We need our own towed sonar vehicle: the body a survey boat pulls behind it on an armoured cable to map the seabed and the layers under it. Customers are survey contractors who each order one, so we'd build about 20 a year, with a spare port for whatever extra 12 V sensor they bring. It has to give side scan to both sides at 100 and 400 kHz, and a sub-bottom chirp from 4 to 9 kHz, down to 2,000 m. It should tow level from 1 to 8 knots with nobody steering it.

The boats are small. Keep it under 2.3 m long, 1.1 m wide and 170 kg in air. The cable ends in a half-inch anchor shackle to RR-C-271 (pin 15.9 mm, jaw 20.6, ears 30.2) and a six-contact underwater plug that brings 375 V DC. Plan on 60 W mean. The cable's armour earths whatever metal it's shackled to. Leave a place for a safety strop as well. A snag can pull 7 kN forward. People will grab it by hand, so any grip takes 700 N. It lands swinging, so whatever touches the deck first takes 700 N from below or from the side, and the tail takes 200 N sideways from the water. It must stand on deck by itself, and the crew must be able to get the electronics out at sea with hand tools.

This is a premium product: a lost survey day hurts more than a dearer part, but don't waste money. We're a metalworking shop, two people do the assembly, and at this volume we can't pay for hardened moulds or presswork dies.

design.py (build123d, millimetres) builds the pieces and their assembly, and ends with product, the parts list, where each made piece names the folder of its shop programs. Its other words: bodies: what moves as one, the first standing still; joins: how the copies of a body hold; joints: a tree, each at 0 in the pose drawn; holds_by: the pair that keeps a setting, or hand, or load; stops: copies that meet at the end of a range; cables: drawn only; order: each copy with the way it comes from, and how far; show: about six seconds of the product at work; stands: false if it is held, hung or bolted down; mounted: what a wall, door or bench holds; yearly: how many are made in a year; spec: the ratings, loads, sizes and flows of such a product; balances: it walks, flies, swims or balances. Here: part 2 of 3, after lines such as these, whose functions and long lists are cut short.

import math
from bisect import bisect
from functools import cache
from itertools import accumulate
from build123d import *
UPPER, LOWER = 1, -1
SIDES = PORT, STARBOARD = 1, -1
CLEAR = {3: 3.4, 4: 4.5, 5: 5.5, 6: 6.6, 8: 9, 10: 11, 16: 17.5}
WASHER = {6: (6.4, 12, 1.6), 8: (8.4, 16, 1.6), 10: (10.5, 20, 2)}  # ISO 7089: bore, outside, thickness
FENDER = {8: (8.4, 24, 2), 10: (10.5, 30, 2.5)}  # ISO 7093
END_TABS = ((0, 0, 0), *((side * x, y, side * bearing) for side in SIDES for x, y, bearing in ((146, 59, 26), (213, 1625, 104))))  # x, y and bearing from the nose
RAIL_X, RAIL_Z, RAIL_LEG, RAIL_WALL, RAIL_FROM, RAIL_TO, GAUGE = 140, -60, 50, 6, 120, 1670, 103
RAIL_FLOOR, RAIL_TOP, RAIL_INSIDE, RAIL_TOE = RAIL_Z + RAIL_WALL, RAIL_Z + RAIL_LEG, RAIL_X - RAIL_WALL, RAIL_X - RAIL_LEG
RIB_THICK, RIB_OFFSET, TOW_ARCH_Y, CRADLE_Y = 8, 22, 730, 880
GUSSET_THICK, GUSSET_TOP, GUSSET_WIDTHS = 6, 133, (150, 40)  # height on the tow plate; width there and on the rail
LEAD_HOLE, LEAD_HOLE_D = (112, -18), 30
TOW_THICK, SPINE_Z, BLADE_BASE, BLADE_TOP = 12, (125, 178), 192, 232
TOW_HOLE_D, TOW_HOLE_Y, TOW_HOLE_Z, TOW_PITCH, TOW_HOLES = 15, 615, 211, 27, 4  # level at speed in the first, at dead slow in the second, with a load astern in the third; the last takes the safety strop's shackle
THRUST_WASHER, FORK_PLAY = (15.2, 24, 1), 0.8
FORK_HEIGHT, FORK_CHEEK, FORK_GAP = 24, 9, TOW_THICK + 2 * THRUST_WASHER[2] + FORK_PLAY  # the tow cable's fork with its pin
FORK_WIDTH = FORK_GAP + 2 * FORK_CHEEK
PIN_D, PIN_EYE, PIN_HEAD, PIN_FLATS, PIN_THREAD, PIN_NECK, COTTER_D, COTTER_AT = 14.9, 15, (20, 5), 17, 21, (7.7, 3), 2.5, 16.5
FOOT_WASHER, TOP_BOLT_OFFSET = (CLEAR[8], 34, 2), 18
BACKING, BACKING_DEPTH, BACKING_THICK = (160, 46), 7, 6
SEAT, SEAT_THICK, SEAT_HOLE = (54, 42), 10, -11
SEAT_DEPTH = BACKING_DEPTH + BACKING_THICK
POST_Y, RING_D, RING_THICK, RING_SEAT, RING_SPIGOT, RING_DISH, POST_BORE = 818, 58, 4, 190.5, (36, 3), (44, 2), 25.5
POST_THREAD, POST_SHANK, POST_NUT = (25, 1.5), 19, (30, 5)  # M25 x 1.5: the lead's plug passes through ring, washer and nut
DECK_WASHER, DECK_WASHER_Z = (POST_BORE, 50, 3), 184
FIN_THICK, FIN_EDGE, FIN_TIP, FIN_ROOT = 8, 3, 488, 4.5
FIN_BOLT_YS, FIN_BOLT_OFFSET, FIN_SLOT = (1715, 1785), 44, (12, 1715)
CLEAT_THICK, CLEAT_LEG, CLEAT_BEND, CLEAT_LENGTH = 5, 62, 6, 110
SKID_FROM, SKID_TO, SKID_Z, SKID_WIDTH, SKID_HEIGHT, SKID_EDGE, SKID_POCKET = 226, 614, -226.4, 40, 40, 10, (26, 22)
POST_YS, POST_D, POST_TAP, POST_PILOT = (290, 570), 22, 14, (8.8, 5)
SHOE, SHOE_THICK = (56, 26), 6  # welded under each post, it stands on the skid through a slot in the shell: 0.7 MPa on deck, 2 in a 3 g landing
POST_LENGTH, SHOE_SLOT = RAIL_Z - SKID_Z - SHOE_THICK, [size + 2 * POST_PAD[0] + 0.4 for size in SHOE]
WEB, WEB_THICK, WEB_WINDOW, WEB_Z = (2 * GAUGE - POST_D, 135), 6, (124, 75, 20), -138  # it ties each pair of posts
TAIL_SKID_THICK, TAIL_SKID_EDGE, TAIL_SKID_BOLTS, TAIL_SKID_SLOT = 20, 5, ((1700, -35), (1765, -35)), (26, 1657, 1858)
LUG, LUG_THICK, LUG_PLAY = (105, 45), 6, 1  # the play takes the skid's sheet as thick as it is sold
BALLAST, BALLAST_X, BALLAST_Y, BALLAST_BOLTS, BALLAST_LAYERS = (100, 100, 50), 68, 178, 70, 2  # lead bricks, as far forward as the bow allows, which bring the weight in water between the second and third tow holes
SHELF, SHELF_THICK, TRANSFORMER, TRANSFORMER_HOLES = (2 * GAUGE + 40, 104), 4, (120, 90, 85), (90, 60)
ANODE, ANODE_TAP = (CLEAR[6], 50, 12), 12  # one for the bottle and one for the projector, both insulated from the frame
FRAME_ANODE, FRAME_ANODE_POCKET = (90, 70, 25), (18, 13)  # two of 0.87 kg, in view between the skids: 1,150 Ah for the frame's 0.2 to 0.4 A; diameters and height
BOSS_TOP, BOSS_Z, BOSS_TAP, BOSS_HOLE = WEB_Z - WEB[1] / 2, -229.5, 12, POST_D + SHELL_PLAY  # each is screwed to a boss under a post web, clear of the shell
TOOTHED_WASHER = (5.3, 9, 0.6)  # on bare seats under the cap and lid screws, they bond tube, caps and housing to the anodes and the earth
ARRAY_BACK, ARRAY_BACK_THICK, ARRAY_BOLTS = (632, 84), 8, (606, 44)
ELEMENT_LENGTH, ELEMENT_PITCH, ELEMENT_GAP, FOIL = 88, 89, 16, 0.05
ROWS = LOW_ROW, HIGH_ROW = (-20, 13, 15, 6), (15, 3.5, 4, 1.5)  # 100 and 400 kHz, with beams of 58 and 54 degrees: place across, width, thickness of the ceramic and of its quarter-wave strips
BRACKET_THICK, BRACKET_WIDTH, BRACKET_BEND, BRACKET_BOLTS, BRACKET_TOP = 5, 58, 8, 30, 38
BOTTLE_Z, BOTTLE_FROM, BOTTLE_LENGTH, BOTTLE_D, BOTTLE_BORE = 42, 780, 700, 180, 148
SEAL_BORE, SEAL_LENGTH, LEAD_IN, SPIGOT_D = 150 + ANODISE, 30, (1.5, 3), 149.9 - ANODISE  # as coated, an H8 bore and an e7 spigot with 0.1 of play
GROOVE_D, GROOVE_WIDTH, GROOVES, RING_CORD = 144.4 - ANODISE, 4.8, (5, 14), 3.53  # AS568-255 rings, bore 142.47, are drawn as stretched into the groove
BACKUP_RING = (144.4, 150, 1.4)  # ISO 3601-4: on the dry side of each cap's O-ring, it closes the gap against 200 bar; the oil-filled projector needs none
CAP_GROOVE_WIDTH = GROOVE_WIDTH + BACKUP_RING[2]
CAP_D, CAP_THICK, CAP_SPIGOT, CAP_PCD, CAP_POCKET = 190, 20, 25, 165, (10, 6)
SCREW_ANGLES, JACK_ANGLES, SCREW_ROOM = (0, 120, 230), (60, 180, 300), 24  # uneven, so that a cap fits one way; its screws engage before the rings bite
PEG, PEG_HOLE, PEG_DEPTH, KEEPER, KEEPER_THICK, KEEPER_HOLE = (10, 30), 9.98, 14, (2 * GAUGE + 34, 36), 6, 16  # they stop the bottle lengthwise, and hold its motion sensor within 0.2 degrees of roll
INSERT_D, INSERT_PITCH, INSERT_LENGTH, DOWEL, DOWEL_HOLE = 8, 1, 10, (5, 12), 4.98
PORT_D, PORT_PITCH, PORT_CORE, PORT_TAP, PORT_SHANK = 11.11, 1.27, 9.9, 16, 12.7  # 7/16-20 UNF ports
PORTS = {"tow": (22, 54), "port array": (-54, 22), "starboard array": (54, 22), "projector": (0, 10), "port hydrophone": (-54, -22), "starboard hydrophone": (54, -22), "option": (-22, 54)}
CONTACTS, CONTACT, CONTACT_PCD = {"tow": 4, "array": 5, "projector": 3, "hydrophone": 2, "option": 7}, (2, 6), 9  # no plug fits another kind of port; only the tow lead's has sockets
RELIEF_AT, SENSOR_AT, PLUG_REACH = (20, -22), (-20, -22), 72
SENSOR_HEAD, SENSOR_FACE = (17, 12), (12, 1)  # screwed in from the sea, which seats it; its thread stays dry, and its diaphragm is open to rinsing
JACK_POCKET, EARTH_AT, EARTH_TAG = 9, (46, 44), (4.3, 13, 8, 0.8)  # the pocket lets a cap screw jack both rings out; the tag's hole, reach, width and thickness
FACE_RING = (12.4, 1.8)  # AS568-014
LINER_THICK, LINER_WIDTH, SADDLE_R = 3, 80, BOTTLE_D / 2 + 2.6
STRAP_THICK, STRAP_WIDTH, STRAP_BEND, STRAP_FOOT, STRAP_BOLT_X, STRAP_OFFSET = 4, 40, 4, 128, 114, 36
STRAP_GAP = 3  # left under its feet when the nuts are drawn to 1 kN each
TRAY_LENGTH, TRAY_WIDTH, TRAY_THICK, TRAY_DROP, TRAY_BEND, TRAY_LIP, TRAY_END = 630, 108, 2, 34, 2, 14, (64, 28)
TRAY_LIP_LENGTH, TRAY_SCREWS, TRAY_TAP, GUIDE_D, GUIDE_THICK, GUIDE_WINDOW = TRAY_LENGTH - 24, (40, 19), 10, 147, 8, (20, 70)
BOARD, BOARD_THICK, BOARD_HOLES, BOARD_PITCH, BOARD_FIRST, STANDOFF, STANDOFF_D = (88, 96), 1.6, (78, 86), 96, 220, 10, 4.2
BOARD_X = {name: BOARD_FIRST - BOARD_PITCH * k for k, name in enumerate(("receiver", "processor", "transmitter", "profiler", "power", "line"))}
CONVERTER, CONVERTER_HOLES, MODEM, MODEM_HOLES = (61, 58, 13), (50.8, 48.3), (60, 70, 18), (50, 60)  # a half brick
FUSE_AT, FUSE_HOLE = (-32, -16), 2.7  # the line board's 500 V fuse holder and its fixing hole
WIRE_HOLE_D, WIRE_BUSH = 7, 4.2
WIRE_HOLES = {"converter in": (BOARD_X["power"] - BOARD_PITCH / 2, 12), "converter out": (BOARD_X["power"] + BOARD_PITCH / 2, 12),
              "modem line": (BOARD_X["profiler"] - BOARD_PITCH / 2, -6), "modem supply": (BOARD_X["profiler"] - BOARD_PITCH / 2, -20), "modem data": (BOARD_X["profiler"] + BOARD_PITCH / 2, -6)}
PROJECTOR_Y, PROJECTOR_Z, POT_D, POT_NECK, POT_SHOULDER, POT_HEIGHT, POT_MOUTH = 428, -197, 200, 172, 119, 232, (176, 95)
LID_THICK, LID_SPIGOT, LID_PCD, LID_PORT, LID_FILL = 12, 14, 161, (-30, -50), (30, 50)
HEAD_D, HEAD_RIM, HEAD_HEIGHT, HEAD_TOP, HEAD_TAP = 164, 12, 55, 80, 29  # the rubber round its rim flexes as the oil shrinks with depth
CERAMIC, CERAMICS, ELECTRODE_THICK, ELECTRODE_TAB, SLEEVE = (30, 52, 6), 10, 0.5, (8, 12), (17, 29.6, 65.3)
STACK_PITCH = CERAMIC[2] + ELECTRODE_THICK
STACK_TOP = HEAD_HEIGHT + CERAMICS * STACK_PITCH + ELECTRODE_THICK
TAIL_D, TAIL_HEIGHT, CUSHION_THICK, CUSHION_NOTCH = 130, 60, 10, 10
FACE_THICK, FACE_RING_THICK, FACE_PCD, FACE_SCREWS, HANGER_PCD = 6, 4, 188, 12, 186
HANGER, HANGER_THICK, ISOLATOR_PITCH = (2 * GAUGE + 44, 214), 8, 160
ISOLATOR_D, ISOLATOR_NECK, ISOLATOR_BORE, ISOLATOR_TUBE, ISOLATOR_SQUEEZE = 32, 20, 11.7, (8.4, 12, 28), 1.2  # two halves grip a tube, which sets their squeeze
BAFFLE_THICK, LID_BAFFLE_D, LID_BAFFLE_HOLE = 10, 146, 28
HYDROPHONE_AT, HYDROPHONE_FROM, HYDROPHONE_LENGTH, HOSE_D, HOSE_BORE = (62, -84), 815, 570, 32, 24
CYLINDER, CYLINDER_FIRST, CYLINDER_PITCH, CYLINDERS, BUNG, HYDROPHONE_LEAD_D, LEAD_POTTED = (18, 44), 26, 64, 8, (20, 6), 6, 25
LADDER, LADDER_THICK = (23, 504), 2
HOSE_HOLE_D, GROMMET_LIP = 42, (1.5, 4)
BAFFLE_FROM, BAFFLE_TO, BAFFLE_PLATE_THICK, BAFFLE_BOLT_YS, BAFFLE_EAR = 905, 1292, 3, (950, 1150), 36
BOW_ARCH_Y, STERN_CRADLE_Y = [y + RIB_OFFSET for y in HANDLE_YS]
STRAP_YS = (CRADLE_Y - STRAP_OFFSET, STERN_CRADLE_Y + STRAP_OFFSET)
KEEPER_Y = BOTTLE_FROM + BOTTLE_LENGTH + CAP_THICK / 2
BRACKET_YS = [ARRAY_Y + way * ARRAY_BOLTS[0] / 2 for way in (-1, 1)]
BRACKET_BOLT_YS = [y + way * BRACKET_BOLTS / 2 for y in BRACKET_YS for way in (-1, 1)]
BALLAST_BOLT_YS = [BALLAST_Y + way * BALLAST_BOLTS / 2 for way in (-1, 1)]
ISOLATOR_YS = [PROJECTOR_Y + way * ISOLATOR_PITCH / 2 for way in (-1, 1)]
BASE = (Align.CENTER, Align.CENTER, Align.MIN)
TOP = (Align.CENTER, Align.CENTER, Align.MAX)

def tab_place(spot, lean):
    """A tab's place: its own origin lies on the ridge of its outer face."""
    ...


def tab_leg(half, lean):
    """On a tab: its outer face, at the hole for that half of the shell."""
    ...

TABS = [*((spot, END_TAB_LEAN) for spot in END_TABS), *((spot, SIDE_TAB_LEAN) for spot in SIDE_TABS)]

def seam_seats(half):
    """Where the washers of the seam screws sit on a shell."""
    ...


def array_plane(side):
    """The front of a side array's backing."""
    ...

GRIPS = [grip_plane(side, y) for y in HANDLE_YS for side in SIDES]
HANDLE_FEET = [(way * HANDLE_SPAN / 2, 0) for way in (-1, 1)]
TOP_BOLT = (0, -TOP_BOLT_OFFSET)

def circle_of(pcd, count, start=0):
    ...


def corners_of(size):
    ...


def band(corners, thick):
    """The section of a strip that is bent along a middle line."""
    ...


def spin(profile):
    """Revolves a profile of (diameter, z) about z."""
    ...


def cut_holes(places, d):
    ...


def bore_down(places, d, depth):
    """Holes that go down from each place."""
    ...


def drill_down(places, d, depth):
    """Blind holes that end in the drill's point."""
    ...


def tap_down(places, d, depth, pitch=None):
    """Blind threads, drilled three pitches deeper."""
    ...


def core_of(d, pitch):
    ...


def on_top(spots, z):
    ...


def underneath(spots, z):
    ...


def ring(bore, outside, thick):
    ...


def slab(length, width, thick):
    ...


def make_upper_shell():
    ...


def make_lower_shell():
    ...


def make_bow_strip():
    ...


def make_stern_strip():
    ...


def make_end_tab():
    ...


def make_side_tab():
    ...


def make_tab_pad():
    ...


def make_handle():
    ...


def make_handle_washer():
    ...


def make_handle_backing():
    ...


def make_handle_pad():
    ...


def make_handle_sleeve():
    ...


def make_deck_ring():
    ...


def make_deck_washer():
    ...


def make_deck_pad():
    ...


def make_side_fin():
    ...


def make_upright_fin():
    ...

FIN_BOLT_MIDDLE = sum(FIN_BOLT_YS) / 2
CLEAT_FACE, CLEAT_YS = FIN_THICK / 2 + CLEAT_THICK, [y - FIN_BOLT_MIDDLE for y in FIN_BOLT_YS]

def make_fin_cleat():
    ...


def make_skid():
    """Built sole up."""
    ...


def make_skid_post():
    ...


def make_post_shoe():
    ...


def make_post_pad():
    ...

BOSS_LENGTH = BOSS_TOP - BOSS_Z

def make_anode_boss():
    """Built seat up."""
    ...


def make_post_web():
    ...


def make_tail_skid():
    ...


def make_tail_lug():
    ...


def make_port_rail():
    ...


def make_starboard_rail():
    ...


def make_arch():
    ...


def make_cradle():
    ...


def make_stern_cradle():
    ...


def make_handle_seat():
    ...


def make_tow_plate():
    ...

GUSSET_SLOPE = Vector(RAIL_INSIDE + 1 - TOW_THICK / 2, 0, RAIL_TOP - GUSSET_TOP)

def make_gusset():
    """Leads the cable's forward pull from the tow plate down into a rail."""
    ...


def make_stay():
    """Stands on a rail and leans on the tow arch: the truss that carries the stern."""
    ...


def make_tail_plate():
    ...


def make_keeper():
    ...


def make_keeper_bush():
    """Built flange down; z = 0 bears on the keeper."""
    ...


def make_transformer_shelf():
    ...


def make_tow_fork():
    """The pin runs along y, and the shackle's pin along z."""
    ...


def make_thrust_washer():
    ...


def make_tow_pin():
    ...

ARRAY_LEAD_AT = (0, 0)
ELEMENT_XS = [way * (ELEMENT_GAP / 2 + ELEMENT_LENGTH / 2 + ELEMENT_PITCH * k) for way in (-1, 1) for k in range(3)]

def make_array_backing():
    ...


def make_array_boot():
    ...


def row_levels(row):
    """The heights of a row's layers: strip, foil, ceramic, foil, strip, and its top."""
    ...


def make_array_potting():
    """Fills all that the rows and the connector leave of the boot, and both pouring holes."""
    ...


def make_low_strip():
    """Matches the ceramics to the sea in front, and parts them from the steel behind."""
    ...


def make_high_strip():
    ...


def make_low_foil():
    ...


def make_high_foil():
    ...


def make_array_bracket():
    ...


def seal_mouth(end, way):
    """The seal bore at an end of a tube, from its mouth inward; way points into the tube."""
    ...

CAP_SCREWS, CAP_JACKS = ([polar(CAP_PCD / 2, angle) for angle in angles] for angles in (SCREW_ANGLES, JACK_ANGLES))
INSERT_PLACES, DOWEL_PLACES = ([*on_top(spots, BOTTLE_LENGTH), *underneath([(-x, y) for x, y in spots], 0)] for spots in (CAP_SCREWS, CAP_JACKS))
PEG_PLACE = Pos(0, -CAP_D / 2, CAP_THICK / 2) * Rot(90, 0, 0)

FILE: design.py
def make_bottle_tube():
    with BuildPart() as part:
        spin([(BOTTLE_D, 0), (BOTTLE_D, BOTTLE_LENGTH), *seal_mouth(BOTTLE_LENGTH, -1), *seal_mouth(0, 1)[::-1]])
        drill_down(INSERT_PLACES, core_of(INSERT_D, INSERT_PITCH), SCREW_ROOM)
        bore_down(INSERT_PLACES, INSERT_D, INSERT_LENGTH + 2)
        drill_down(DOWEL_PLACES, DOWEL_HOLE, DOWEL[1] + 1)
    return part.part


def cap_profile(d, thick, spigot):
    """From the outer face to the spigot's end; z = 0 bears on the tube."""
    return [(d - 2, thick), (d, thick - 1), (d, 0), (SPIGOT_D, 0), (SPIGOT_D, 1 - spigot), (SPIGOT_D - 2, -spigot)]


def cap(d, thick, spigot, grooves, width):
    """Adds a turned cap with its O-ring grooves."""
    spin([(0, thick), *cap_profile(d, thick, spigot), (0, -spigot)])
    with Locations(*[(0, 0, -depth - width) for depth in grooves]):
        add(ring(GROOVE_D, SEAL_BORE + 2, width), mode=Mode.SUBTRACT)


def bottle_cap():
    cap(CAP_D, CAP_THICK, CAP_SPIGOT, GROOVES, CAP_GROOVE_WIDTH)
    bore_down(on_top(CAP_SCREWS, CAP_THICK), CLEAR[5], CAP_THICK)
    bore_down(on_top(CAP_SCREWS, CAP_THICK), *CAP_POCKET)
    bore_down(on_top(CAP_JACKS, CAP_THICK), INSERT_D, CAP_THICK)
    bore_down(on_top(CAP_JACKS, CAP_THICK), CAP_POCKET[0], JACK_POCKET)


def ports(spots, z, through):
    bore_down(on_top(spots, z), PORT_CORE, through)
    bore_down(on_top(spots, z), PORT_D, PORT_TAP)


def make_front_cap():
    with BuildPart() as part:
        bottle_cap()
        tap_down(on_top([(0, 0)], CAP_THICK), 6, ANODE_TAP)
    return part.part


TRAY_SCREW_SPOTS = [(way * TRAY_SCREWS[0] / 2, -TRAY_DROP - TRAY_SCREWS[1]) for way in (-1, 1)]


def make_connector_cap():
    with BuildPart() as part:
        bottle_cap()
        ports([*PORTS.values(), RELIEF_AT, SENSOR_AT], CAP_THICK, CAP_THICK + CAP_SPIGOT)
        tap_down(underneath([*TRAY_SCREW_SPOTS, EARTH_AT], -CAP_SPIGOT), 4, TRAY_TAP)
        drill_down([PEG_PLACE], PEG_HOLE, PEG_DEPTH + 1)
    return part.part


LINER_ANGLE = 358


def make_liner():
    with BuildPart() as part:
        with BuildSketch(Plane.XZ):
            with Locations((BOTTLE_D / 2, 0)):
                Rectangle(LINER_THICK, LINER_WIDTH, align=(Align.MIN, Align.CENTER))
        revolve(axis=Axis.Z, revolution_arc=LINER_ANGLE)
    return part.part


STRAP_R, STRAP_Z = SADDLE_R + STRAP_THICK / 2, RAIL_FLOOR + STRAP_GAP + STRAP_THICK / 2 - BOTTLE_Z
STRAP_LEG = [(STRAP_FOOT, STRAP_Z), (STRAP_R, STRAP_Z, STRAP_BEND + STRAP_THICK / 2), (STRAP_R, 0)]
STRAP_HOLES = on_top([(side * STRAP_BOLT_X, 0) for side in SIDES], STRAP_Z + STRAP_THICK / 2)


def make_strap():
    with BuildPart() as part:
        with BuildSketch(Plane.XZ):
            Circle(SADDLE_R + STRAP_THICK)
            Circle(SADDLE_R, mode=Mode.SUBTRACT)
            split(bisect_by=Plane.XZ, keep=Keep.BOTTOM)
            add(band(STRAP_LEG, STRAP_THICK))
            mirror(about=Plane.YZ)
        extrude(amount=STRAP_WIDTH / 2, both=True)
        bore_down(STRAP_HOLES, CLEAR[10], STRAP_THICK)
    return part.part


STANDOFF_SPOTS = [(middle + x, y) for middle in BOARD_X.values() for x, y in corners_of(BOARD_HOLES)]
CONVERTER_SPOTS = [(BOARD_X["power"] + x, y) for x, y in corners_of(CONVERTER_HOLES)]
MODEM_SPOTS = [(BOARD_X["profiler"] + x, y) for x, y in corners_of(MODEM_HOLES)]
TRAY_END_HOLES = [Pos(way * TRAY_LENGTH / 2, y, -TRAY_SCREWS[1]) * Rot(0, way * 90, 0) for way in (1, -1) for y, _ in TRAY_SCREW_SPOTS]
TRAY_FLAT = (TRAY_LENGTH - 2 * (TRAY_BEND + TRAY_THICK), TRAY_WIDTH - 2 * (TRAY_BEND + TRAY_THICK))


def make_tray():
    def channel(width, drop):
        x, z, r = (width - TRAY_THICK) / 2, -TRAY_THICK / 2, TRAY_BEND + TRAY_THICK / 2
        return band([(-x, -drop), (-x, z, r), (x, z, r), (x, -drop)], TRAY_THICK)

    with BuildPart() as part:
        Box(*TRAY_FLAT, TRAY_THICK, align=TOP)
        extrude(Plane.YZ * channel(TRAY_WIDTH, TRAY_LIP), amount=TRAY_LIP_LENGTH / 2, both=True)
        extrude(Plane.XZ * channel(TRAY_LENGTH, TRAY_END[1]), amount=TRAY_END[0] / 2, both=True)
        for spots, d in ((STANDOFF_SPOTS, STANDOFF_D), (CONVERTER_SPOTS + MODEM_SPOTS, CLEAR[3]), (WIRE_HOLES.values(), WIRE_HOLE_D)):
            bore_down(on_top(spots, 0), d, TRAY_THICK)
        bore_down(TRAY_END_HOLES, CLEAR[4], TRAY_THICK)
    return part.part


def make_guide_disc():
    with BuildPart() as part:
        with BuildSketch():
            Circle(GUIDE_D / 2)
            cut_holes([(0, GUIDE_WINDOW[0])], GUIDE_WINDOW[1])
            cut_holes(TRAY_SCREW_SPOTS, 4)
        extrude(amount=GUIDE_THICK)
    return part.part


def board():
    with BuildPart() as part:
        with BuildSketch():
            Rectangle(*BOARD)
            cut_holes(corners_of(BOARD_HOLES), 3.2)
        extrude(amount=BOARD_THICK)
    return part.part


def make_line_board():
    """Fuse, chokes, inrush resistor and coupling capacitors: parts the cable's data from its 375 V."""
    with BuildPart() as part:
        add(board())
        bore_down(on_top([FUSE_AT], BOARD_THICK), FUSE_HOLE, BOARD_THICK)
    return part.part


def make_power_board():
    """The 48 V pulse bank and the 12 V rail."""
    return board()


def make_transmitter_board():
    """Two half bridges with the side arrays' step-up transformers and tuning coils."""
    return board()


def make_profiler_board():
    """A full bridge for the projector, with its tuning coil, damping resistors and clamp."""
    return board()


def make_processor_board():
    """Chirp generator, sampling, heading, pitch and roll."""
    return board()


def make_receiver_board():
    """Five limiters, band filters and amplifiers, whose gain rises with range."""
    return board()


# ---------------------------------------------------------------- Projector

POT_OUTSIDE = [(POT_NECK - 2, POT_HEIGHT), (POT_NECK, POT_HEIGHT - 1), (POT_NECK, POT_SHOULDER), (POT_D, POT_SHOULDER)]
POT_CHAMBER = [(POT_MOUTH[0] + 2, 0), (POT_MOUTH[0], 1), POT_MOUTH, (BOTTLE_BORE, POT_MOUTH[1])]
LID_SCREWS, HANGER_SCREWS, FACE_SCREW_SPOTS = circle_of(LID_PCD, 6), circle_of(HANGER_PCD, 6, 30), circle_of(FACE_PCD, FACE_SCREWS)
LID_JACKS = circle_of(LID_PCD, 3, 30)  # three of the lid's screws jack it out here
POT_THREADS = ((on_top(LID_SCREWS, POT_HEIGHT), 5, 15), (on_top(HANGER_SCREWS, POT_SHOULDER), 6, 14), (underneath(FACE_SCREW_SPOTS, 0), 5, 13))  # places, size and depth


def make_projector_housing():
    with BuildPart() as part:
        spin([*POT_OUTSIDE, (POT_D, 0), *POT_CHAMBER, *seal_mouth(POT_HEIGHT, -1)[::-1]])
        for places, d, depth in POT_THREADS:
            tap_down(places, d, depth)
    return part.part


def make_projector_lid():
    with BuildPart() as part:
        cap(POT_NECK, LID_THICK, LID_SPIGOT, GROOVES[:1], GROOVE_WIDTH)
        bore_down(on_top(LID_SCREWS, LID_THICK), CLEAR[5], LID_THICK)
        bore_down(on_top(LID_JACKS, LID_THICK), 5, LID_THICK)
        ports([LID_PORT, LID_FILL], LID_THICK, LID_THICK + LID_SPIGOT)
        tap_down(on_top([(0, 0)], LID_THICK), 6, ANODE_TAP)
    return part.part


HEAD_PROFILE = [(HEAD_TOP, HEAD_HEIGHT), (HEAD_D, HEAD_RIM), (HEAD_D, 0.5), (HEAD_D - 1, 0)]
TAIL_PROFILE = [(TAIL_D - 2, TAIL_HEIGHT), (TAIL_D, TAIL_HEIGHT - 1), (TAIL_D, 1), (TAIL_D - 2, 0)]


def make_head_mass():
    with BuildPart() as part:
        spin([(0, HEAD_HEIGHT), *HEAD_PROFILE, (0, 0)])
        tap_down(on_top([(0, 0)], HEAD_HEIGHT), 16, HEAD_TAP)
    return part.part


def make_tail_mass():
    with BuildPart() as part:
        spin([(CLEAR[16], TAIL_HEIGHT), *TAIL_PROFILE, (CLEAR[16], 0)])
    return part.part


def make_electrode():
    with BuildPart() as part:
        with BuildSketch():
            Circle(CERAMIC[1] / 2)
            Rectangle(CERAMIC[1] / 2 + ELECTRODE_TAB[1], ELECTRODE_TAB[0], align=(Align.MIN, Align.CENTER))
            Circle(CERAMIC[0] / 2, mode=Mode.SUBTRACT)
        extrude(amount=ELECTRODE_THICK)
    return part.part


def make_stack_sleeve():
    return ring(*SLEEVE)


def make_tail_cushion():
    with BuildPart() as part:
        with BuildSketch():
            Circle(BOTTLE_BORE / 2 + 0.3)
            Circle(TAIL_D / 2, mode=Mode.SUBTRACT)
            cut_holes(circle_of(BOTTLE_BORE + 2, 4), CUSHION_NOTCH)
        extrude(amount=CUSHION_THICK)
    return part.part


def make_projector_face():
    with BuildPart() as part:
        with BuildSketch():
            Circle(POT_D / 2)
            cut_holes(FACE_SCREW_SPOTS, CLEAR[5])
        extrude(amount=FACE_THICK)
    return part.part


def make_face_ring():
    with BuildPart() as part:
        with BuildSketch():
            Circle(POT_D / 2 + 1)
            Circle(POT_MOUTH[0] / 2 - 1, mode=Mode.SUBTRACT)
            cut_holes(FACE_SCREW_SPOTS, CLEAR[5])
        extrude(amount=FACE_RING_THICK)
    return part.part


def make_projector_hanger():
    with BuildPart() as part:
        with BuildSketch():
            RectangleRounded(*HANGER, 20)
            Circle(POT_NECK / 2 + 0.5, mode=Mode.SUBTRACT)
            cut_holes(HANGER_SCREWS, CLEAR[6])
            cut_holes(corners_of((2 * GAUGE, ISOLATOR_PITCH)), ISOLATOR_NECK)
        extrude(amount=HANGER_THICK)
    return part.part


def make_projector_baffle():
    with BuildPart() as part:
        with BuildSketch():
            Circle(LID_BAFFLE_D / 2)
            Circle(ANODE[1] / 2 + 1, mode=Mode.SUBTRACT)
            with Locations(LID_PORT, LID_FILL):
                SlotCenterToCenter(LID_BAFFLE_HOLE / 2, LID_BAFFLE_HOLE, rotation=math.degrees(math.atan2(LID_FILL[1], LID_FILL[0])), mode=Mode.SUBTRACT)
        extrude(amount=BAFFLE_THICK)
    return part.part


# ---------------------------------------------------------------- Hydrophones

def make_hydrophone_hose():
    return ring(HOSE_BORE, HOSE_D, HYDROPHONE_LENGTH)


BUNG_PROFILE = [(HOSE_BORE - 2.1, -BUNG[0]), (HOSE_BORE - 0.1, 1 - BUNG[0]), (HOSE_BORE - 0.1, 0), (HOSE_D - 1, 0), (HOSE_D - 1, BUNG[1] - 3), (HOSE_D - 7, BUNG[1])]


def make_nose_bung():
    with BuildPart() as part:
        spin([(0, -BUNG[0]), *BUNG_PROFILE, (0, BUNG[1])])
    return part.part


CYLINDER_ZS = [CYLINDER_FIRST + CYLINDER_PITCH * k for k in range(CYLINDERS)]


def make_hydrophone_ladder():
    """Its own y runs along the hose; it stands on the bung."""
    with BuildPart() as part:
        with BuildSketch():
            with Locations((0, BUNG[0] + LADDER[1] / 2)):
                RectangleRounded(*LADDER, 2)
            with Locations(*[(0, z + CYLINDER[1] / 2) for z in CYLINDER_ZS]):
                Rectangle(CYLINDER[0] + 0.2, CYLINDER[1] + 0.2, mode=Mode.SUBTRACT)
        extrude(amount=LADDER_THICK)
    return part.part


def make_hydrophone_potting():
    """Poured under vacuum, with the hose standing on its bung."""
    with BuildPart() as part:
        with Locations((0, 0, BUNG[0])):
            Cylinder(HOSE_BORE / 2, HYDROPHONE_LENGTH - BUNG[0], align=BASE)
            Box(LADDER[0], LADDER_THICK, LADDER[1], align=BASE, mode=Mode.SUBTRACT)
        bore_down([Pos(0, 0, z + CYLINDER[1]) for z in CYLINDER_ZS], *CYLINDER)
        bore_down([Pos(0, 0, HYDROPHONE_LENGTH)], HYDROPHONE_LEAD_D, LEAD_POTTED)
    return part.part


BAFFLE = (2 * RAIL_TOE - 4, BAFFLE_TO - BAFFLE_FROM)
BAFFLE_Y = (BAFFLE_FROM + BAFFLE_TO) / 2


def make_baffle_plate():
    with BuildPart() as part:
        with BuildSketch():
            RectangleRounded(*BAFFLE, 8)
            with Locations(*[(0, y - BAFFLE_Y) for y in BAFFLE_BOLT_YS]):
                RectangleRounded(2 * GAUGE + BAFFLE_EAR, BAFFLE_EAR, 8)
            cut_holes([(side * GAUGE, y - BAFFLE_Y) for side in SIDES for y in BAFFLE_BOLT_YS], CLEAR[8])
        extrude(amount=BAFFLE_PLATE_THICK)
    return part.part


def make_hydrophone_baffle():
    with BuildPart() as part:
        with BuildSketch():
            RectangleRounded(*BAFFLE, 8)
        extrude(amount=BAFFLE_THICK)
    return part.part


# ---------------------------------------------------------------- Bought parts

HEX = {8: (13, 5.3, 6.8, 9.2), 10: (16, 6.4, 8.4, 11.4)}  # across flats; heights of a bolt's head, a nut, and a locknut
CAP_HEAD = {4: (7, 3), 5: (8.5, 4), 6: (10, 5), 8: (13, 6), 16: (24, 14)}  # diameter and key
BUTTON_HEAD = {3: (5.7, 1.65, 2), 5: (9.5, 2.75, 3), 6: (10.5, 3.3, 4)}  # diameter, height and key


def hexagon(flats, z, height, mode=Mode.ADD):
    with BuildSketch(Plane.XY.offset(z)) as sketch:
        RegularPolygon(flats / 2, 6, major_radius=False)
    extrude(sketch.sketch, amount=height, mode=mode)


def shank(d, length):
    return [(d, 0), (d, 0.1 * d - length), (0.8 * d, -length), (0, -length)]


@cache
def hex_bolt(d, length):
    flats, head, _, _ = HEX[d]
    with BuildPart() as part:
        hexagon(flats, 0, head)
        spin([(0, 0), *shank(d, length)])
    return part.part


@cache
def cap_screw(d, length):
    head, key = CAP_HEAD[d]
    with BuildPart() as part:
        spin([(0, d), (0.9 * head, d), (head, 0.9 * d), (head, 0), *shank(d, length)])
        hexagon(key, d, -0.55 * d, Mode.SUBTRACT)
    return part.part


@cache
def button_screw(d, length):
    head, height, key = BUTTON_HEAD[d]
    with BuildPart() as part:
        with BuildSketch(Plane.XZ):
            with BuildLine():
                RadiusArc((0.4 * d, height), (head / 2, 0.15 * height), 0.55 * head)
                Polyline((head / 2, 0.15 * height), (head / 2, 0), *[(x / 2, z) for x, z in shank(d, length)], (0, height), (0.4 * d, height))
            make_face()
        revolve(axis=Axis.Z)
        hexagon(key, height, -0.6 * height, Mode.SUBTRACT)
    return part.part


@cache
def locknut(d):
    flats, _, nut, height = HEX[d]
    with BuildPart() as part:
        hexagon(flats, 0, nut)
        spin([(0, nut), (0.94 * flats, nut), (0.8 * flats, height), (0, height)])
        bore_down([Pos(0, 0, height)], d, height)
    return part.part


def nut(d, flats, height):
    with BuildPart() as part:
        hexagon(flats, 0, height)
        bore_down([Pos(0, 0, height)], d, height)
    return part.part


def dowel(d, length):
    with BuildPart() as part:
        Cylinder(d / 2, length, align=BASE)
        chamfer(part.edges().filter_by(GeomType.CIRCLE), d / 10)
    return part.part


def make_ballast():
    with BuildPart() as part:
        Box(*BALLAST, align=TOP)
        bore_down(on_top([(GAUGE - BALLAST_X, y - BALLAST_Y) for y in BALLAST_BOLT_YS], 0), CLEAR[8], BALLAST[2])
    return part.part


def make_frame_anode():
    (base, crown, height), (pocket, depth) = FRAME_ANODE, FRAME_ANODE_POCKET
    with BuildPart() as part:
        spin([(CLEAR[8], 0), (base, 0), (crown, height), (pocket, height), (pocket, height - depth), (CLEAR[8], height - depth)])
    return part.part


def make_split_pin():
    with BuildPart() as part:
        Cylinder(1.15, 12)
        with Locations(Pos(0, 0, 6.9) * Rot(0, 90, 0)):
            Torus(1.5, 0.6)
        with Locations(*[Pos(0, 0, -5.4) * Rot(0, way * 105, 0) for way in (-1, 1)]):  # its legs, spread
            Box(1, 1.6, 4, align=BASE)
    return part.part


def tag(hole, reach, width, thick):
    with BuildPart() as part:
        with BuildSketch():
            Circle(width / 2)
            Rectangle(reach, width / 2, align=(Align.MAX, Align.CENTER))
            Circle(hole / 2, mode=Mode.SUBTRACT)
        extrude(amount=thick)
    return part.part


def o_ring(bore, cord):
    with BuildPart() as part:
        Torus((bore + cord) / 2, cord / 2)
    return part.part


def port_fitting():
    """Adds the threaded shank of a fitting, and cuts the groove of its face ring."""
    Cylinder(PORT_D / 2, PORT_SHANK, align=TOP)
    add(ring(FACE_RING[0] - 0.2, FACE_RING[0] + 4.6, 0.75 * FACE_RING[1]), mode=Mode.SUBTRACT)


def contacts(kind, pins, way):
    """Adds pins or cuts sockets at a connector's mating face; way points to the other half."""
    d, depth = CONTACT
    with Locations(*[Pos(x, y, 34) * Rot(0 if way > 0 else 180, 0, 0) for x, y in circle_of(CONTACT_PCD, CONTACTS[kind])]):
        if pins:
            Cylinder(d / 2 - 0.05, depth - 0.5, align=BASE)
        else:
            Cylinder(d / 2, depth, align=TOP, mode=Mode.SUBTRACT)


@cache
def connector(kind):
    with BuildPart() as part:
        hexagon(19, 0, 8)
        spin([(0, 8), (16, 8), (16, 20), (14, 20), (14, 33), (13, 34), (0, 34)])
        port_fitting()
        contacts(kind, kind == "tow", 1)
    return part.part


@cache
def plug(kind):
    """A moulded plug in its locking sleeve; its origin is the connector's."""
    with BuildPart() as part:
        spin([(16, 10), (21, 10), (22, 11), (22, 39), (20, 40), (15.5, 40), (15.5, 54), (10, PLUG_REACH), (0, PLUG_REACH), (0, 34), (13.6, 34), (13.6, 20), (16, 20)])
        contacts(kind, kind != "tow", -1)
    return part.part


def make_port_plug():
    with BuildPart() as part:
        spin([(0, 0), (19, 0), (19, 6), (17, 7), (0, 7)])
        hexagon(6, 7, -4, Mode.SUBTRACT)
        port_fitting()
    return part.part


def make_pressure_sensor():
    d, height = SENSOR_HEAD
    with BuildPart() as part:
        hexagon(19, 0, 8)
        Cylinder(d / 2, height, align=BASE)
        bore_down([Pos(0, 0, height)], *SENSOR_FACE)
        port_fitting()
    return part.part


def make_tow_connector():
    """A right-angle bulkhead connector; its six pins face the tow plate."""
    with BuildPart() as part:
        spin([(0, -POST_SHANK), (POST_THREAD[0], -POST_SHANK), (POST_THREAD[0], 0), (31, 0), (31, 2), (22, 3), (15, 6), (13, 28), (0, 28)])
        with Locations(Pos(0, 3, 30) * Rot(90, 0, 0)):
            Cylinder(15, 26)
        fillet(part.faces().sort_by(Axis.Y)[-1].edges(), 10)
        fillet(part.faces().filter_by(Axis.Y).sort_by(Axis.Y)[0].edges(), 3)
        bore_down([Pos(0, -10, 30) * Rot(90, 0, 0)], 20, 4)
        with Locations(*[Pos(x, -6, 30 + z) * Rot(90, 0, 0) for x, z in circle_of(12, 6)]):
            Cylinder(1.3, 3.5, align=BASE)
    return part.part


GLAND_X, GLAND_Z, GLAND_LENGTH = 35, 27, 14


def make_transformer():
    with BuildPart() as part:
        Box(*TRANSFORMER, align=BASE)
        fillet(part.edges().filter_by(Axis.Z), 10)
        with Locations(Pos(GLAND_X, TRANSFORMER[1] / 2, GLAND_Z) * Rot(-90, 0, 0), Pos(LID_PORT[0], 0, TRANSFORMER[2])):
            Cone(9, 6, GLAND_LENGTH, align=BASE)
        bore_down(underneath(corners_of(TRANSFORMER_HOLES), 0), 6, 12)
    return part.part


def module(size, holes):
    """A cased unit that hangs by four threads."""
    with BuildPart() as part:
        Box(*size, align=TOP)
        bore_down(on_top(corners_of(holes), 0), 3, 7)
    return part.part


ISOLATOR_LIP = (ISOLATOR_TUBE[2] - HANGER_THICK) / 2


def make_isolator():
    """One half; z = 0 bears on the hanger."""
    bore, top = ISOLATOR_BORE, ISOLATOR_LIP + ISOLATOR_SQUEEZE
    with BuildPart() as part:
        spin([(bore, -HANGER_THICK / 2), (ISOLATOR_NECK, -HANGER_THICK / 2), (ISOLATOR_NECK, 0), (ISOLATOR_D, 0), (ISOLATOR_D, top - 4), (ISOLATOR_D - 8, top), (bore, top)])
    return part.part


def grommet(bore, neck, outside, plate, lip):
    with BuildPart() as part:
        spin([(bore, -lip), (outside - 2, -lip), (outside, 1 - lip), (outside, 0), (neck, 0), (neck, plate), (outside, plate), (outside, plate + lip - 1), (outside - 2, plate + lip), (bore, plate + lip)])
    return part.part


# ---------------------------------------------------------------- Places

AFLOAT = Pos(0, 0, SKID_HEIGHT - SKID_Z)  # from hull coordinates to the floor's
UP, DOWN, AFT, FORWARD, TO_PORT, TO_STARBOARD = (0, 0, 1), (0, 0, -1), (0, 1, 0), (0, -1, 0), (1, 0, 0), (-1, 0, 0)
FLIP = Rot(180, 0, 0)


def at(x, y, z, up=UP, along=TO_PORT):
    return AFLOAT * Plane((x, y, z), x_dir=along, z_dir=up).location

def gusset_at(side):
    down = Vector(side * GUSSET_SLOPE.X, 0, GUSSET_SLOPE.Z).normalized()
    return at(side * TOW_THICK / 2, TOW_ARCH_Y - RIB_THICK / 2, GUSSET_TOP, down.cross(Vector(AFT)), down) * Pos(0, 0, min(side, 0) * GUSSET_THICK)


def rib_at(y):
    return at(0, y + RIB_THICK / 2, 0, FORWARD)


def lifted(z):
    return Pos(0, 0, z)


def ports_of(kind):
    return [place for name, place in CONNECTORS.items() if kind in name]


def on_rails(ys, z, up=UP, x=GAUGE):
    return [at(side * x, y, z, up) for y in ys for side in SIDES]


HALVES = (LOWER, UPPER)
HANDLES = [AFLOAT * grip.location for grip in GRIPS]
ARRAYS = [AFLOAT * array_plane(side).location for side in SIDES]
TAB_PLACES = [AFLOAT * tab_place(spot, lean) for spot, lean in TABS]
SEAM_SEATS = [AFLOAT * seat for half in HALVES for seat in seam_seats(half)]
TUBE = at(0, BOTTLE_FROM, BOTTLE_Z, AFT, TO_STARBOARD)
CAPS = FRONT_CAP, AFT_CAP = at(0, BOTTLE_FROM, BOTTLE_Z, FORWARD), TUBE * lifted(BOTTLE_LENGTH)
TRAY = at(0, BOTTLE_FROM + BOTTLE_LENGTH - CAP_SPIGOT - TRAY_LENGTH / 2, BOTTLE_Z - TRAY_DROP, UP, AFT)
BOARDS = {name: TRAY * Pos(x, 0, STANDOFF - TRAY_THICK) for name, x in BOARD_X.items()}
POT = at(0, PROJECTOR_Y, PROJECTOR_Z)
LID = POT * lifted(POT_HEIGHT)
CONNECTORS = {**{name: AFT_CAP * Pos(*spot, CAP_THICK) for name, spot in PORTS.items()}, "lid": LID * Pos(*LID_PORT, LID_THICK)}
ARRAY_PORTS = [place * Pos(*ARRAY_LEAD_AT, -ARRAY_BACK_THICK) * FLIP for place in ARRAYS]
CAP_SEATS = [place * Pos(*spot, CAP_THICK - CAP_POCKET[1]) for place in CAPS for spot in CAP_SCREWS]
LID_SEATS = [LID * place for place in on_top(LID_SCREWS, LID_THICK)]
RELIEF, FILL, SENSOR = AFT_CAP * Pos(*RELIEF_AT, CAP_THICK), LID * Pos(*LID_FILL, LID_THICK), AFT_CAP * Pos(*SENSOR_AT, CAP_THICK)
HOSES = [at(side * HYDROPHONE_AT[0], HYDROPHONE_FROM, HYDROPHONE_AT[1], AFT) for side in SIDES]
SHELF_TOP = at(0, BALLAST_Y, RAIL_FLOOR + SHELF_THICK)
PIN = at(-FORK_WIDTH / 2, TOW_HOLE_Y, TOW_HOLE_Z, TO_PORT, AFT)
ANODES = [FRONT_CAP * lifted(CAP_THICK), LID * lifted(LID_THICK)]
FRAME_ANODES = [at(0, y, BOSS_Z, DOWN) for y in POST_YS]
EARTH = AFT_CAP * Pos(*EARTH_AT, -CAP_SPIGOT) * FLIP
LEAD_GROMMETS = [*((PORT, y) for y in (BOW_ARCH_Y, TOW_ARCH_Y, CRADLE_Y, STERN_CRADLE_Y)), (STARBOARD, STERN_CRADLE_Y)]
FIN_BOLTS = [*on_rails(FIN_BOLT_YS, FIN_THICK / 2 + CLEAT_THICK, x=FIN_BOLT_OFFSET), *(at(FIN_THICK / 2 + CLEAT_THICK, y, FIN_BOLT_OFFSET, TO_PORT, AFT) for y in FIN_BOLT_YS)]
LUG_FACE = (TAIL_SKID_THICK + LUG_PLAY) / 2 + LUG_THICK
SKID_SEATS = on_rails(POST_YS, SKID_Z - SKID_HEIGHT + SKID_POCKET[1], DOWN)
BALLAST_SEATS = on_rails(BALLAST_BOLT_YS, RAIL_Z - BALLAST_LAYERS * BALLAST[2], DOWN)
STRAP_SEATS = on_rails(STRAP_YS, RAIL_FLOOR + STRAP_GAP + STRAP_THICK, UP, STRAP_BOLT_X)
ISOLATOR_FOOT = RAIL_Z - ISOLATOR_TUBE[2]
FACE_SQUEEZE = 0.8
POST_SEAT = at(0, POST_Y, RING_SEAT + RING_THICK - RING_DISH[1])

if __name__ == "__main__":
    fender_washer, m8_nut, m10_nut, m8x25 = ring(*FENDER[8]), locknut(8), locknut(10), hex_bolt(8, 25)
    arch, seat, ballast, post, post_pad, skid, side_fin, cleat = make_arch(), make_handle_seat(), make_ballast(), make_skid_post(), make_post_pad(), make_skid(), make_side_fin(), make_fin_cleat()
    stern_strip, end_tab, side_tab, tab_pad, m6_washer = make_stern_strip(), make_end_tab(), make_side_tab(), make_tab_pad(), ring(*WASHER[6])
    handle, handle_washer, handle_pad, handle_backing, top_washer = make_handle(), make_handle_washer(), make_handle_pad(), make_handle_backing(), ring(*FENDER[10])
    bracket, backing, boot = make_array_bracket(), make_array_backing(), make_array_boot()
    low_strip, high_strip, low_foil, high_foil, array_potting = make_low_strip(), make_high_strip(), make_low_foil(), make_high_foil(), make_array_potting()
    low_element, high_element = (slab(ELEMENT_LENGTH, width, thick) for _, width, thick, _ in ROWS)
    low_levels, high_levels = map(row_levels, ROWS)
    cap_ring, face_ring, insert, jack_dowel = o_ring(GROOVE_D, RING_CORD), o_ring(*FACE_RING), ring(5, INSERT_D, INSERT_LENGTH), dowel(*DOWEL)
    liner, strap, m10_washer, toothed_washer, backup_ring = make_liner(), make_strap(), ring(*WASHER[10]), ring(*TOOTHED_WASHER), ring(*BACKUP_RING)
    standoff, electrode, ceramic = ring(3, STANDOFF_D, STANDOFF), make_electrode(), ring(*CERAMIC)
    isolator, isolator_tube, sleeve, web, lug, weld_nut = make_isolator(), ring(*ISOLATOR_TUBE), make_handle_sleeve(), make_post_web(), make_tail_lug(), nut(8, HEX[8][0], HEX[8][2])
    hose, nose_bung, ladder, hose_potting = make_hydrophone_hose(), make_nose_bung(), make_hydrophone_ladder(), make_hydrophone_potting()
    cylinder = Solid.make_cylinder(CYLINDER[0] / 2, CYLINDER[1])
    hose_grommet = grommet(HOSE_D - 0.6, HOSE_HOLE_D, HOSE_HOLE_D + 2 * GROMMET_LIP[0], RIB_THICK, GROMMET_LIP[1])
    lead_grommet = grommet(LEAD_HOLE_D - 10, LEAD_HOLE_D, LEAD_HOLE_D + 2 * GROMMET_LIP[0], RIB_THICK, GROMMET_LIP[1])
    wire_grommet = grommet(WIRE_BUSH, WIRE_HOLE_D, WIRE_HOLE_D + 1.2, TRAY_THICK, 1.5)
    gusset, stay, thrust_washer, shoe = make_gusset(), make_stay(), make_thrust_washer(), make_post_shoe()
    anode, frame_anode, anode_boss = ring(*ANODE), make_frame_anode(), make_anode_boss()
    assembly = Compound(children=[
        # Shell
        AFLOAT * make_upper_shell(),  # Upper shell-1
        AFLOAT * make_lower_shell(),  # Lower shell-1
        AFLOAT * make_bow_strip(),  # Bow strip-1
        *[at(0, 0, 0, (0, 0, side), (side, 0, 0)) * stern_strip for side in SIDES],  # Stern strip
        *[place * end_tab for place in TAB_PLACES[:len(END_TABS)]],  # End tab
        *[place * side_tab for place in TAB_PLACES[len(END_TABS):]],  # Side tab
        *[place * tab_leg(half, lean) * tab_pad for half in HALVES for place, (_, lean) in zip(TAB_PLACES, TABS)],  # Tab pad
        *[place * m6_washer for place in SEAM_SEATS],  # Seam washer
        *[place * lifted(WASHER[6][2]) * button_screw(6, 16) for place in SEAM_SEATS],  # Seam screw
        # Handles and deck fittings
        *[place * lifted(FOOT_WASHER[2]) * handle for place in HANDLES],  # Handle
        *[place * Pos(foot) * handle_washer for place in HANDLES for foot in HANDLE_FEET],  # Handle washer
        *[place * lifted(-BACKING_DEPTH) * handle_pad for place in HANDLES],  # Handle pad
        *[place * lifted(-SEAT_DEPTH) * handle_backing for place in HANDLES],  # Handle backing
        *[place * Pos(*foot, -BACKING_DEPTH) * sleeve for feet in (HANDLE_FEET, [TOP_BOLT]) for place in HANDLES for foot in feet],  # Handle sleeve
        *[place * Pos(*foot, -SEAT_DEPTH) * FLIP * m8x25 for place in HANDLES for foot in HANDLE_FEET],  # Handle bolt
        *[place * Pos(TOP_BOLT) * top_washer for place in HANDLES],  # Top washer
        *[place * Pos(*TOP_BOLT, FENDER[10][2]) * hex_bolt(10, 30) for place in HANDLES],  # Top bolt
        at(0, POST_Y, RING_SEAT) * make_deck_ring(),  # Deck ring-1
        POST_SEAT * make_tow_connector(),  # Tow connector-1
        at(0, POST_Y, DECK_WASHER_Z) * make_deck_pad(),  # Deck pad-1
        at(0, POST_Y, DECK_WASHER_Z, DOWN) * make_deck_washer(),  # Deck washer-1
        at(0, POST_Y, DECK_WASHER_Z - DECK_WASHER[2], DOWN) * nut(POST_THREAD[0], *POST_NUT),  # Connector nut-1
        # Frame
        at(RAIL_X, (RAIL_FROM + RAIL_TO) / 2, RAIL_Z, UP, TO_STARBOARD) * make_port_rail(),  # Port rail-1
        at(-RAIL_X, (RAIL_FROM + RAIL_TO) / 2, RAIL_Z) * make_starboard_rail(),  # Starboard rail-1
        *[rib_at(y) * arch for y in (BOW_ARCH_Y, TOW_ARCH_Y)],  # Arch
        rib_at(CRADLE_Y) * make_cradle(),  # Cradle-1
        rib_at(STERN_CRADLE_Y) * make_stern_cradle(),  # Stern cradle-1
        at(-TOW_THICK / 2, 0, 0, TO_PORT, AFT) * make_tow_plate(),  # Tow plate-1
        *[gusset_at(side) * gusset for side in SIDES],  # Gusset
        *[at(side * (RAIL_X - RAIL_WALL / 2) - RAIL_WALL / 2, 0, 0, TO_PORT, AFT) * stay for side in SIDES],  # Stay
        at(0, 0, RAIL_TOP) * make_tail_plate(),  # Tail plate-1
        *[at(x, 0, 0, TO_PORT, AFT) * lug for x in (LUG_FACE - LUG_THICK, -LUG_FACE)],  # Tail lug
        *[place * weld_nut for place in on_rails(FIN_BOLT_YS, RAIL_TOP, DOWN, FIN_BOLT_OFFSET)],  # Tail nut
        at(0, KEEPER_Y, RAIL_Z - KEEPER_THICK) * make_keeper(),  # Keeper-1
        at(0, KEEPER_Y, RAIL_Z, DOWN) * make_keeper_bush(),  # Keeper bush-1
        *[place * Pos(*TOP_BOLT, -SEAT_DEPTH - SEAT_THICK) * Rot(0, 0, 90 - 90 * side) * Pos(-SEAT_HOLE, 0, 0) * seat for place, side in zip(HANDLES, SIDES * 2)],  # Handle seat
        # Tow joint
        at(0, TOW_HOLE_Y, TOW_HOLE_Z, UP, AFT) * make_tow_fork(),  # Tow fork-1
        PIN * make_tow_pin(),  # Tow pin-1
        *[at(side * (FORK_GAP / 2 - THRUST_WASHER[2]), TOW_HOLE_Y, TOW_HOLE_Z, (side, 0, 0), AFT) * thrust_washer for side in SIDES],  # Thrust washer
        PIN * lifted(FORK_WIDTH) * m10_washer,  # Pin washer-1
        PIN * lifted(FORK_WIDTH + WASHER[10][2]) * m10_nut,  # Pin nut-1
        PIN * lifted(FORK_WIDTH + COTTER_AT) * Rot(-90, 0, 0) * make_split_pin(),  # Split pin-1
        # Tail
        *[at(0, 0, 0, (0, 0, -side), AFT) * side_fin for side in SIDES],  # Side fin
        at(0, 0, 0, TO_PORT, AFT) * make_upright_fin(),  # Upright fin-1
        *[at(0, FIN_BOLT_MIDDLE, 0, UP, (side, 0, 0)) * cleat for side in SIDES],  # Fin cleat
        *[place * hex_bolt(8, 30) for place in FIN_BOLTS],  # Fin bolt
        *[place * lifted(-2 * CLEAT_FACE) * FLIP * m8_nut for place in FIN_BOLTS[4:]],  # Fin nut
        # Skids, ballast, transformer and anodes
        *[at(side * GAUGE, 0, SKID_Z, DOWN, AFT) * skid for side in SIDES],  # Skid
        *[place * post for place in on_rails(POST_YS, RAIL_Z - POST_LENGTH)],  # Skid post
        *[place * shoe for place in on_rails(POST_YS, SKID_Z)],  # Post shoe
        *[place * post_pad for place in on_rails(POST_YS, SKID_Z + SHOE_THICK, DOWN)],  # Post pad
        *[at(0, y + WEB_THICK / 2, WEB_Z, FORWARD) * web for y in POST_YS],  # Post web
        *[place * fender_washer for place in SKID_SEATS],  # Skid washer
        *[place * lifted(FENDER[8][2]) * cap_screw(8, 14) for place in SKID_SEATS],  # Skid screw
        at(0, 0, 0, TO_PORT, AFT) * make_tail_skid(),  # Tail skid-1
        *[at(LUG_FACE, y, z, TO_PORT, AFT) * hex_bolt(8, 45) for y, z in TAIL_SKID_BOLTS],  # Tail skid bolt
        *[at(-LUG_FACE, y, z, TO_STARBOARD, AFT) * m8_nut for y, z in TAIL_SKID_BOLTS],  # Tail skid nut
        *[at(side * BALLAST_X, BALLAST_Y, RAIL_Z - k * BALLAST[2], UP, (side, 0, 0)) * ballast for k in range(BALLAST_LAYERS) for side in SIDES],  # Ballast
        *[place * hex_bolt(8, 130) for place in on_rails(BALLAST_BOLT_YS, RAIL_FLOOR + SHELF_THICK)],  # Ballast bolt
        *[place * fender_washer for place in BALLAST_SEATS],  # Ballast washer
        *[place * lifted(FENDER[8][2]) * m8_nut for place in BALLAST_SEATS],  # Ballast nut
        SHELF_TOP * lifted(-SHELF_THICK) * make_transformer_shelf(),  # Transformer shelf-1
        SHELF_TOP * make_transformer(),  # Transformer-1
        *[SHELF_TOP * place * button_screw(6, 12) for place in underneath(corners_of(TRANSFORMER_HOLES), -SHELF_THICK)],  # Transformer screw
        *[place * anode for place in ANODES],  # Anode
        *[place * lifted(ANODE[2]) * button_screw(6, 20) for place in ANODES],  # Cap anode screw
        *[place * lifted(-BOSS_LENGTH) * anode_boss for place in FRAME_ANODES],  # Anode boss
        *[place * frame_anode for place in FRAME_ANODES],  # Frame anode
        *[place * lifted(FRAME_ANODE[2] - FRAME_ANODE_POCKET[1]) * cap_screw(8, 22) for place in FRAME_ANODES],  # Frame anode screw
        # Side arrays
        *[at(0, y, 0, UP, (side, 0, 0)) * bracket for y in BRACKET_YS for side in SIDES],  # Array bracket
        *[place * m8x25 for place in on_rails(BRACKET_BOLT_YS, RAIL_Z - BRACKET_THICK, DOWN)],  # Bracket bolt
        *[place * m8_nut for place in on_rails(BRACKET_BOLT_YS, RAIL_FLOOR)],  # Bracket nut
        *[place * lifted(-ARRAY_BACK_THICK) * backing for place in ARRAYS],  # Array backing
        *[place * Pos(0, LOW_ROW[0], low_levels[k]) * low_strip for place in ARRAYS for k in (0, 4)],  # Low strip
        *[place * Pos(0, HIGH_ROW[0], high_levels[k]) * high_strip for place in ARRAYS for k in (0, 4)],  # High strip
        *[place * Pos(0, LOW_ROW[0], low_levels[k]) * low_foil for place in ARRAYS for k in (1, 3)],  # Low foil
        *[place * Pos(0, HIGH_ROW[0], high_levels[k]) * high_foil for place in ARRAYS for k in (1, 3)],  # High foil
        *[place * Pos(x, LOW_ROW[0], low_levels[2]) * low_element for place in ARRAYS for x in ELEMENT_XS],  # Low band ceramic
        *[place * Pos(x, HIGH_ROW[0], high_levels[2]) * high_element for place in ARRAYS for x in ELEMENT_XS],  # High band ceramic
        *[place * connector("array") for place in ARRAY_PORTS],  # Backing connector
        *[place * array_potting for place in ARRAYS],  # Array potting
        *[place * boot for place in ARRAYS],  # Array boot
        *[place * Pos(spot) * m8x25 for place in ARRAYS for spot in corners_of(ARRAY_BOLTS)],  # Array bolt
        *[place * hole * m8_nut for place in ARRAYS for hole in underneath(corners_of(ARRAY_BOLTS), -ARRAY_BACK_THICK - BRACKET_THICK)],  # Array nut
        # Pressure bottle
        TUBE * make_bottle_tube(),  # Bottle tube-1
        FRONT_CAP * make_front_cap(),  # Front cap-1
        AFT_CAP * make_connector_cap(),  # Connector cap-1
        *[place * lifted(-depth - GROOVE_WIDTH / 2) * cap_ring for place in CAPS for depth in GROOVES],  # Cap O-ring
        *[place * lifted(-depth - CAP_GROOVE_WIDTH) * backup_ring for place in CAPS for depth in GROOVES],  # Back-up ring
        *[place * Pos(*spot, -INSERT_LENGTH) * insert for place in CAPS for spot in CAP_SCREWS],  # Tube insert
        *[place * Pos(*spot, 1) * insert for place in CAPS for spot in CAP_JACKS],  # Jack insert
        *[place * Pos(*spot, -DOWEL[1]) * jack_dowel for place in CAPS for spot in CAP_JACKS],  # Jack dowel
        AFT_CAP * PEG_PLACE * lifted(-PEG_DEPTH) * dowel(*PEG),  # Bottle peg-1
        *[place * toothed_washer for place in CAP_SEATS],  # Cap washer
        *[place * lifted(TOOTHED_WASHER[2]) * cap_screw(5, 35) for place in CAP_SEATS],  # Cap screw
        CONNECTORS["tow"] * connector("tow"),  # Power connector-1
        *[place * connector("array") for place in ports_of("array")],  # Array connector
        *[CONNECTORS[name] * connector("projector") for name in ("projector", "lid")],  # Projector connector
        *[place * connector("hydrophone") for place in ports_of("hydrophone")],  # Hydrophone connector
        CONNECTORS["option"] * connector("option"),  # Option connector-1
        CONNECTORS["tow"] * plug("tow"),  # Power plug-1
        *[place * plug("array") for place in (*ports_of("array"), *ARRAY_PORTS)],  # Array plug
        *[CONNECTORS[name] * plug("projector") for name in ("projector", "lid")],  # Projector plug
        *[place * plug("hydrophone") for place in ports_of("hydrophone")],  # Hydrophone plug
        CONNECTORS["option"] * plug("option"),  # Dummy plug-1
        RELIEF * make_port_plug(),  # Relief plug-1
        SENSOR * make_pressure_sensor(),  # Pressure sensor-1
        *[place * lifted(0.375 * FACE_RING[1]) * face_ring for place in (*CONNECTORS.values(), RELIEF, SENSOR, FILL, *ARRAY_PORTS)],  # Face O-ring
        *[at(0, (rib + y) / 2, BOTTLE_Z, AFT, UP) * liner for rib, y in zip((CRADLE_Y, STERN_CRADLE_Y), STRAP_YS)],  # Liner
        *[at(0, y, BOTTLE_Z) * strap for y in STRAP_YS],  # Strap
        *[place * hex_bolt(10, 30) for place in on_rails(STRAP_YS, RAIL_Z, DOWN, STRAP_BOLT_X)],  # Strap bolt
        *[place * m10_washer for place in STRAP_SEATS],  # Strap washer
        *[place * lifted(WASHER[10][2]) * m10_nut for place in STRAP_SEATS],  # Strap nut
        *[rib_at(y) * Pos(side * LEAD_HOLE[0], LEAD_HOLE[1]) * lead_grommet for side, y in LEAD_GROMMETS],  # Lead grommet
        # Electronics
        TRAY * make_tray(),  # Tray-1
        AFT_CAP * lifted(-CAP_SPIGOT - TRAY_LENGTH - GUIDE_THICK) * make_guide_disc(),  # Guide disc-1
        *[TRAY * hole * lifted(-TRAY_THICK) * FLIP * cap_screw(4, 10) for hole in TRAY_END_HOLES],  # Tray screw
        *[TRAY * Pos(*spot, -TRAY_THICK) * standoff for spot in STANDOFF_SPOTS],  # Standoff
        *[TRAY * Pos(*spot, -TRAY_THICK) * wire_grommet for spot in WIRE_HOLES.values()],  # Wire grommet
        BOARDS["receiver"] * make_receiver_board(),  # Receiver board-1
        BOARDS["processor"] * make_processor_board(),  # Processor board-1
        BOARDS["transmitter"] * make_transmitter_board(),  # Transmitter board-1
        BOARDS["profiler"] * make_profiler_board(),  # Profiler board-1
        BOARDS["power"] * make_power_board(),  # Power board-1
        BOARDS["line"] * make_line_board(),  # Line board-1
        *[place * hole * button_screw(3, 6) for place in BOARDS.values() for hole in on_top(corners_of(BOARD_HOLES), BOARD_THICK)],  # Board screw
        TRAY * Pos(BOARD_X["power"], 0, -TRAY_THICK) * module(CONVERTER, CONVERTER_HOLES),  # Converter-1
        TRAY * Pos(BOARD_X["profiler"], 0, -TRAY_THICK) * module(MODEM, MODEM_HOLES),  # Modem-1
        *[TRAY * Pos(spot) * button_screw(3, 6) for spot in CONVERTER_SPOTS + MODEM_SPOTS],  # Module screw
        EARTH * tag(*EARTH_TAG),  # Earth tag-1
        EARTH * lifted(EARTH_TAG[3]) * cap_screw(4, 8),  # Earth screw-1
        # Projector
        POT * make_projector_housing(),  # Projector housing-1
        POT * make_head_mass(),  # Head mass-1
        *[POT * lifted(HEAD_HEIGHT + k * STACK_PITCH) * Rot(0, 0, 180 * k) * electrode for k in range(CERAMICS + 1)],  # Electrode
        *[POT * lifted(HEAD_HEIGHT + ELECTRODE_THICK + k * STACK_PITCH) * ceramic for k in range(CERAMICS)],  # Ceramic ring
        POT * lifted(HEAD_HEIGHT) * make_stack_sleeve(),  # Stack sleeve-1
        POT * lifted(STACK_TOP) * make_tail_mass(),  # Tail mass-1
        POT * lifted(STACK_TOP + TAIL_HEIGHT) * cap_screw(16, 150),  # Stress bolt-1
        POT * lifted(STACK_TOP + (TAIL_HEIGHT - CUSHION_THICK) / 2) * make_tail_cushion(),  # Tail cushion-1
        POT * lifted(-FACE_THICK) * make_projector_face(),  # Projector face-1
        POT * lifted(FACE_SQUEEZE - FACE_THICK - FACE_RING_THICK) * make_face_ring(),  # Face ring-1
        *[POT * place * button_screw(5, 20) for place in underneath(FACE_SCREW_SPOTS, FACE_SQUEEZE - FACE_THICK - FACE_RING_THICK)],  # Face screw
        LID * make_projector_lid(),  # Projector lid-1
        LID * lifted(-GROOVES[0] - GROOVE_WIDTH / 2) * cap_ring,  # Lid O-ring-1
        *[place * toothed_washer for place in LID_SEATS],  # Lid washer
        *[place * lifted(TOOTHED_WASHER[2]) * cap_screw(5, 25) for place in LID_SEATS],  # Lid screw
        FILL * make_port_plug(),  # Fill plug-1
        LID * lifted(LID_THICK) * make_projector_baffle(),  # Projector baffle-1
        POT * lifted(POT_SHOULDER) * make_projector_hanger(),  # Projector hanger-1
        *[POT * place * cap_screw(6, 20) for place in on_top(HANGER_SCREWS, POT_SHOULDER + HANGER_THICK)],  # Hanger screw
        *[place * isolator for z, way in ((ISOLATOR_FOOT + ISOLATOR_LIP, DOWN), (RAIL_Z - ISOLATOR_LIP, UP)) for place in on_rails(ISOLATOR_YS, z, way)],  # Isolator
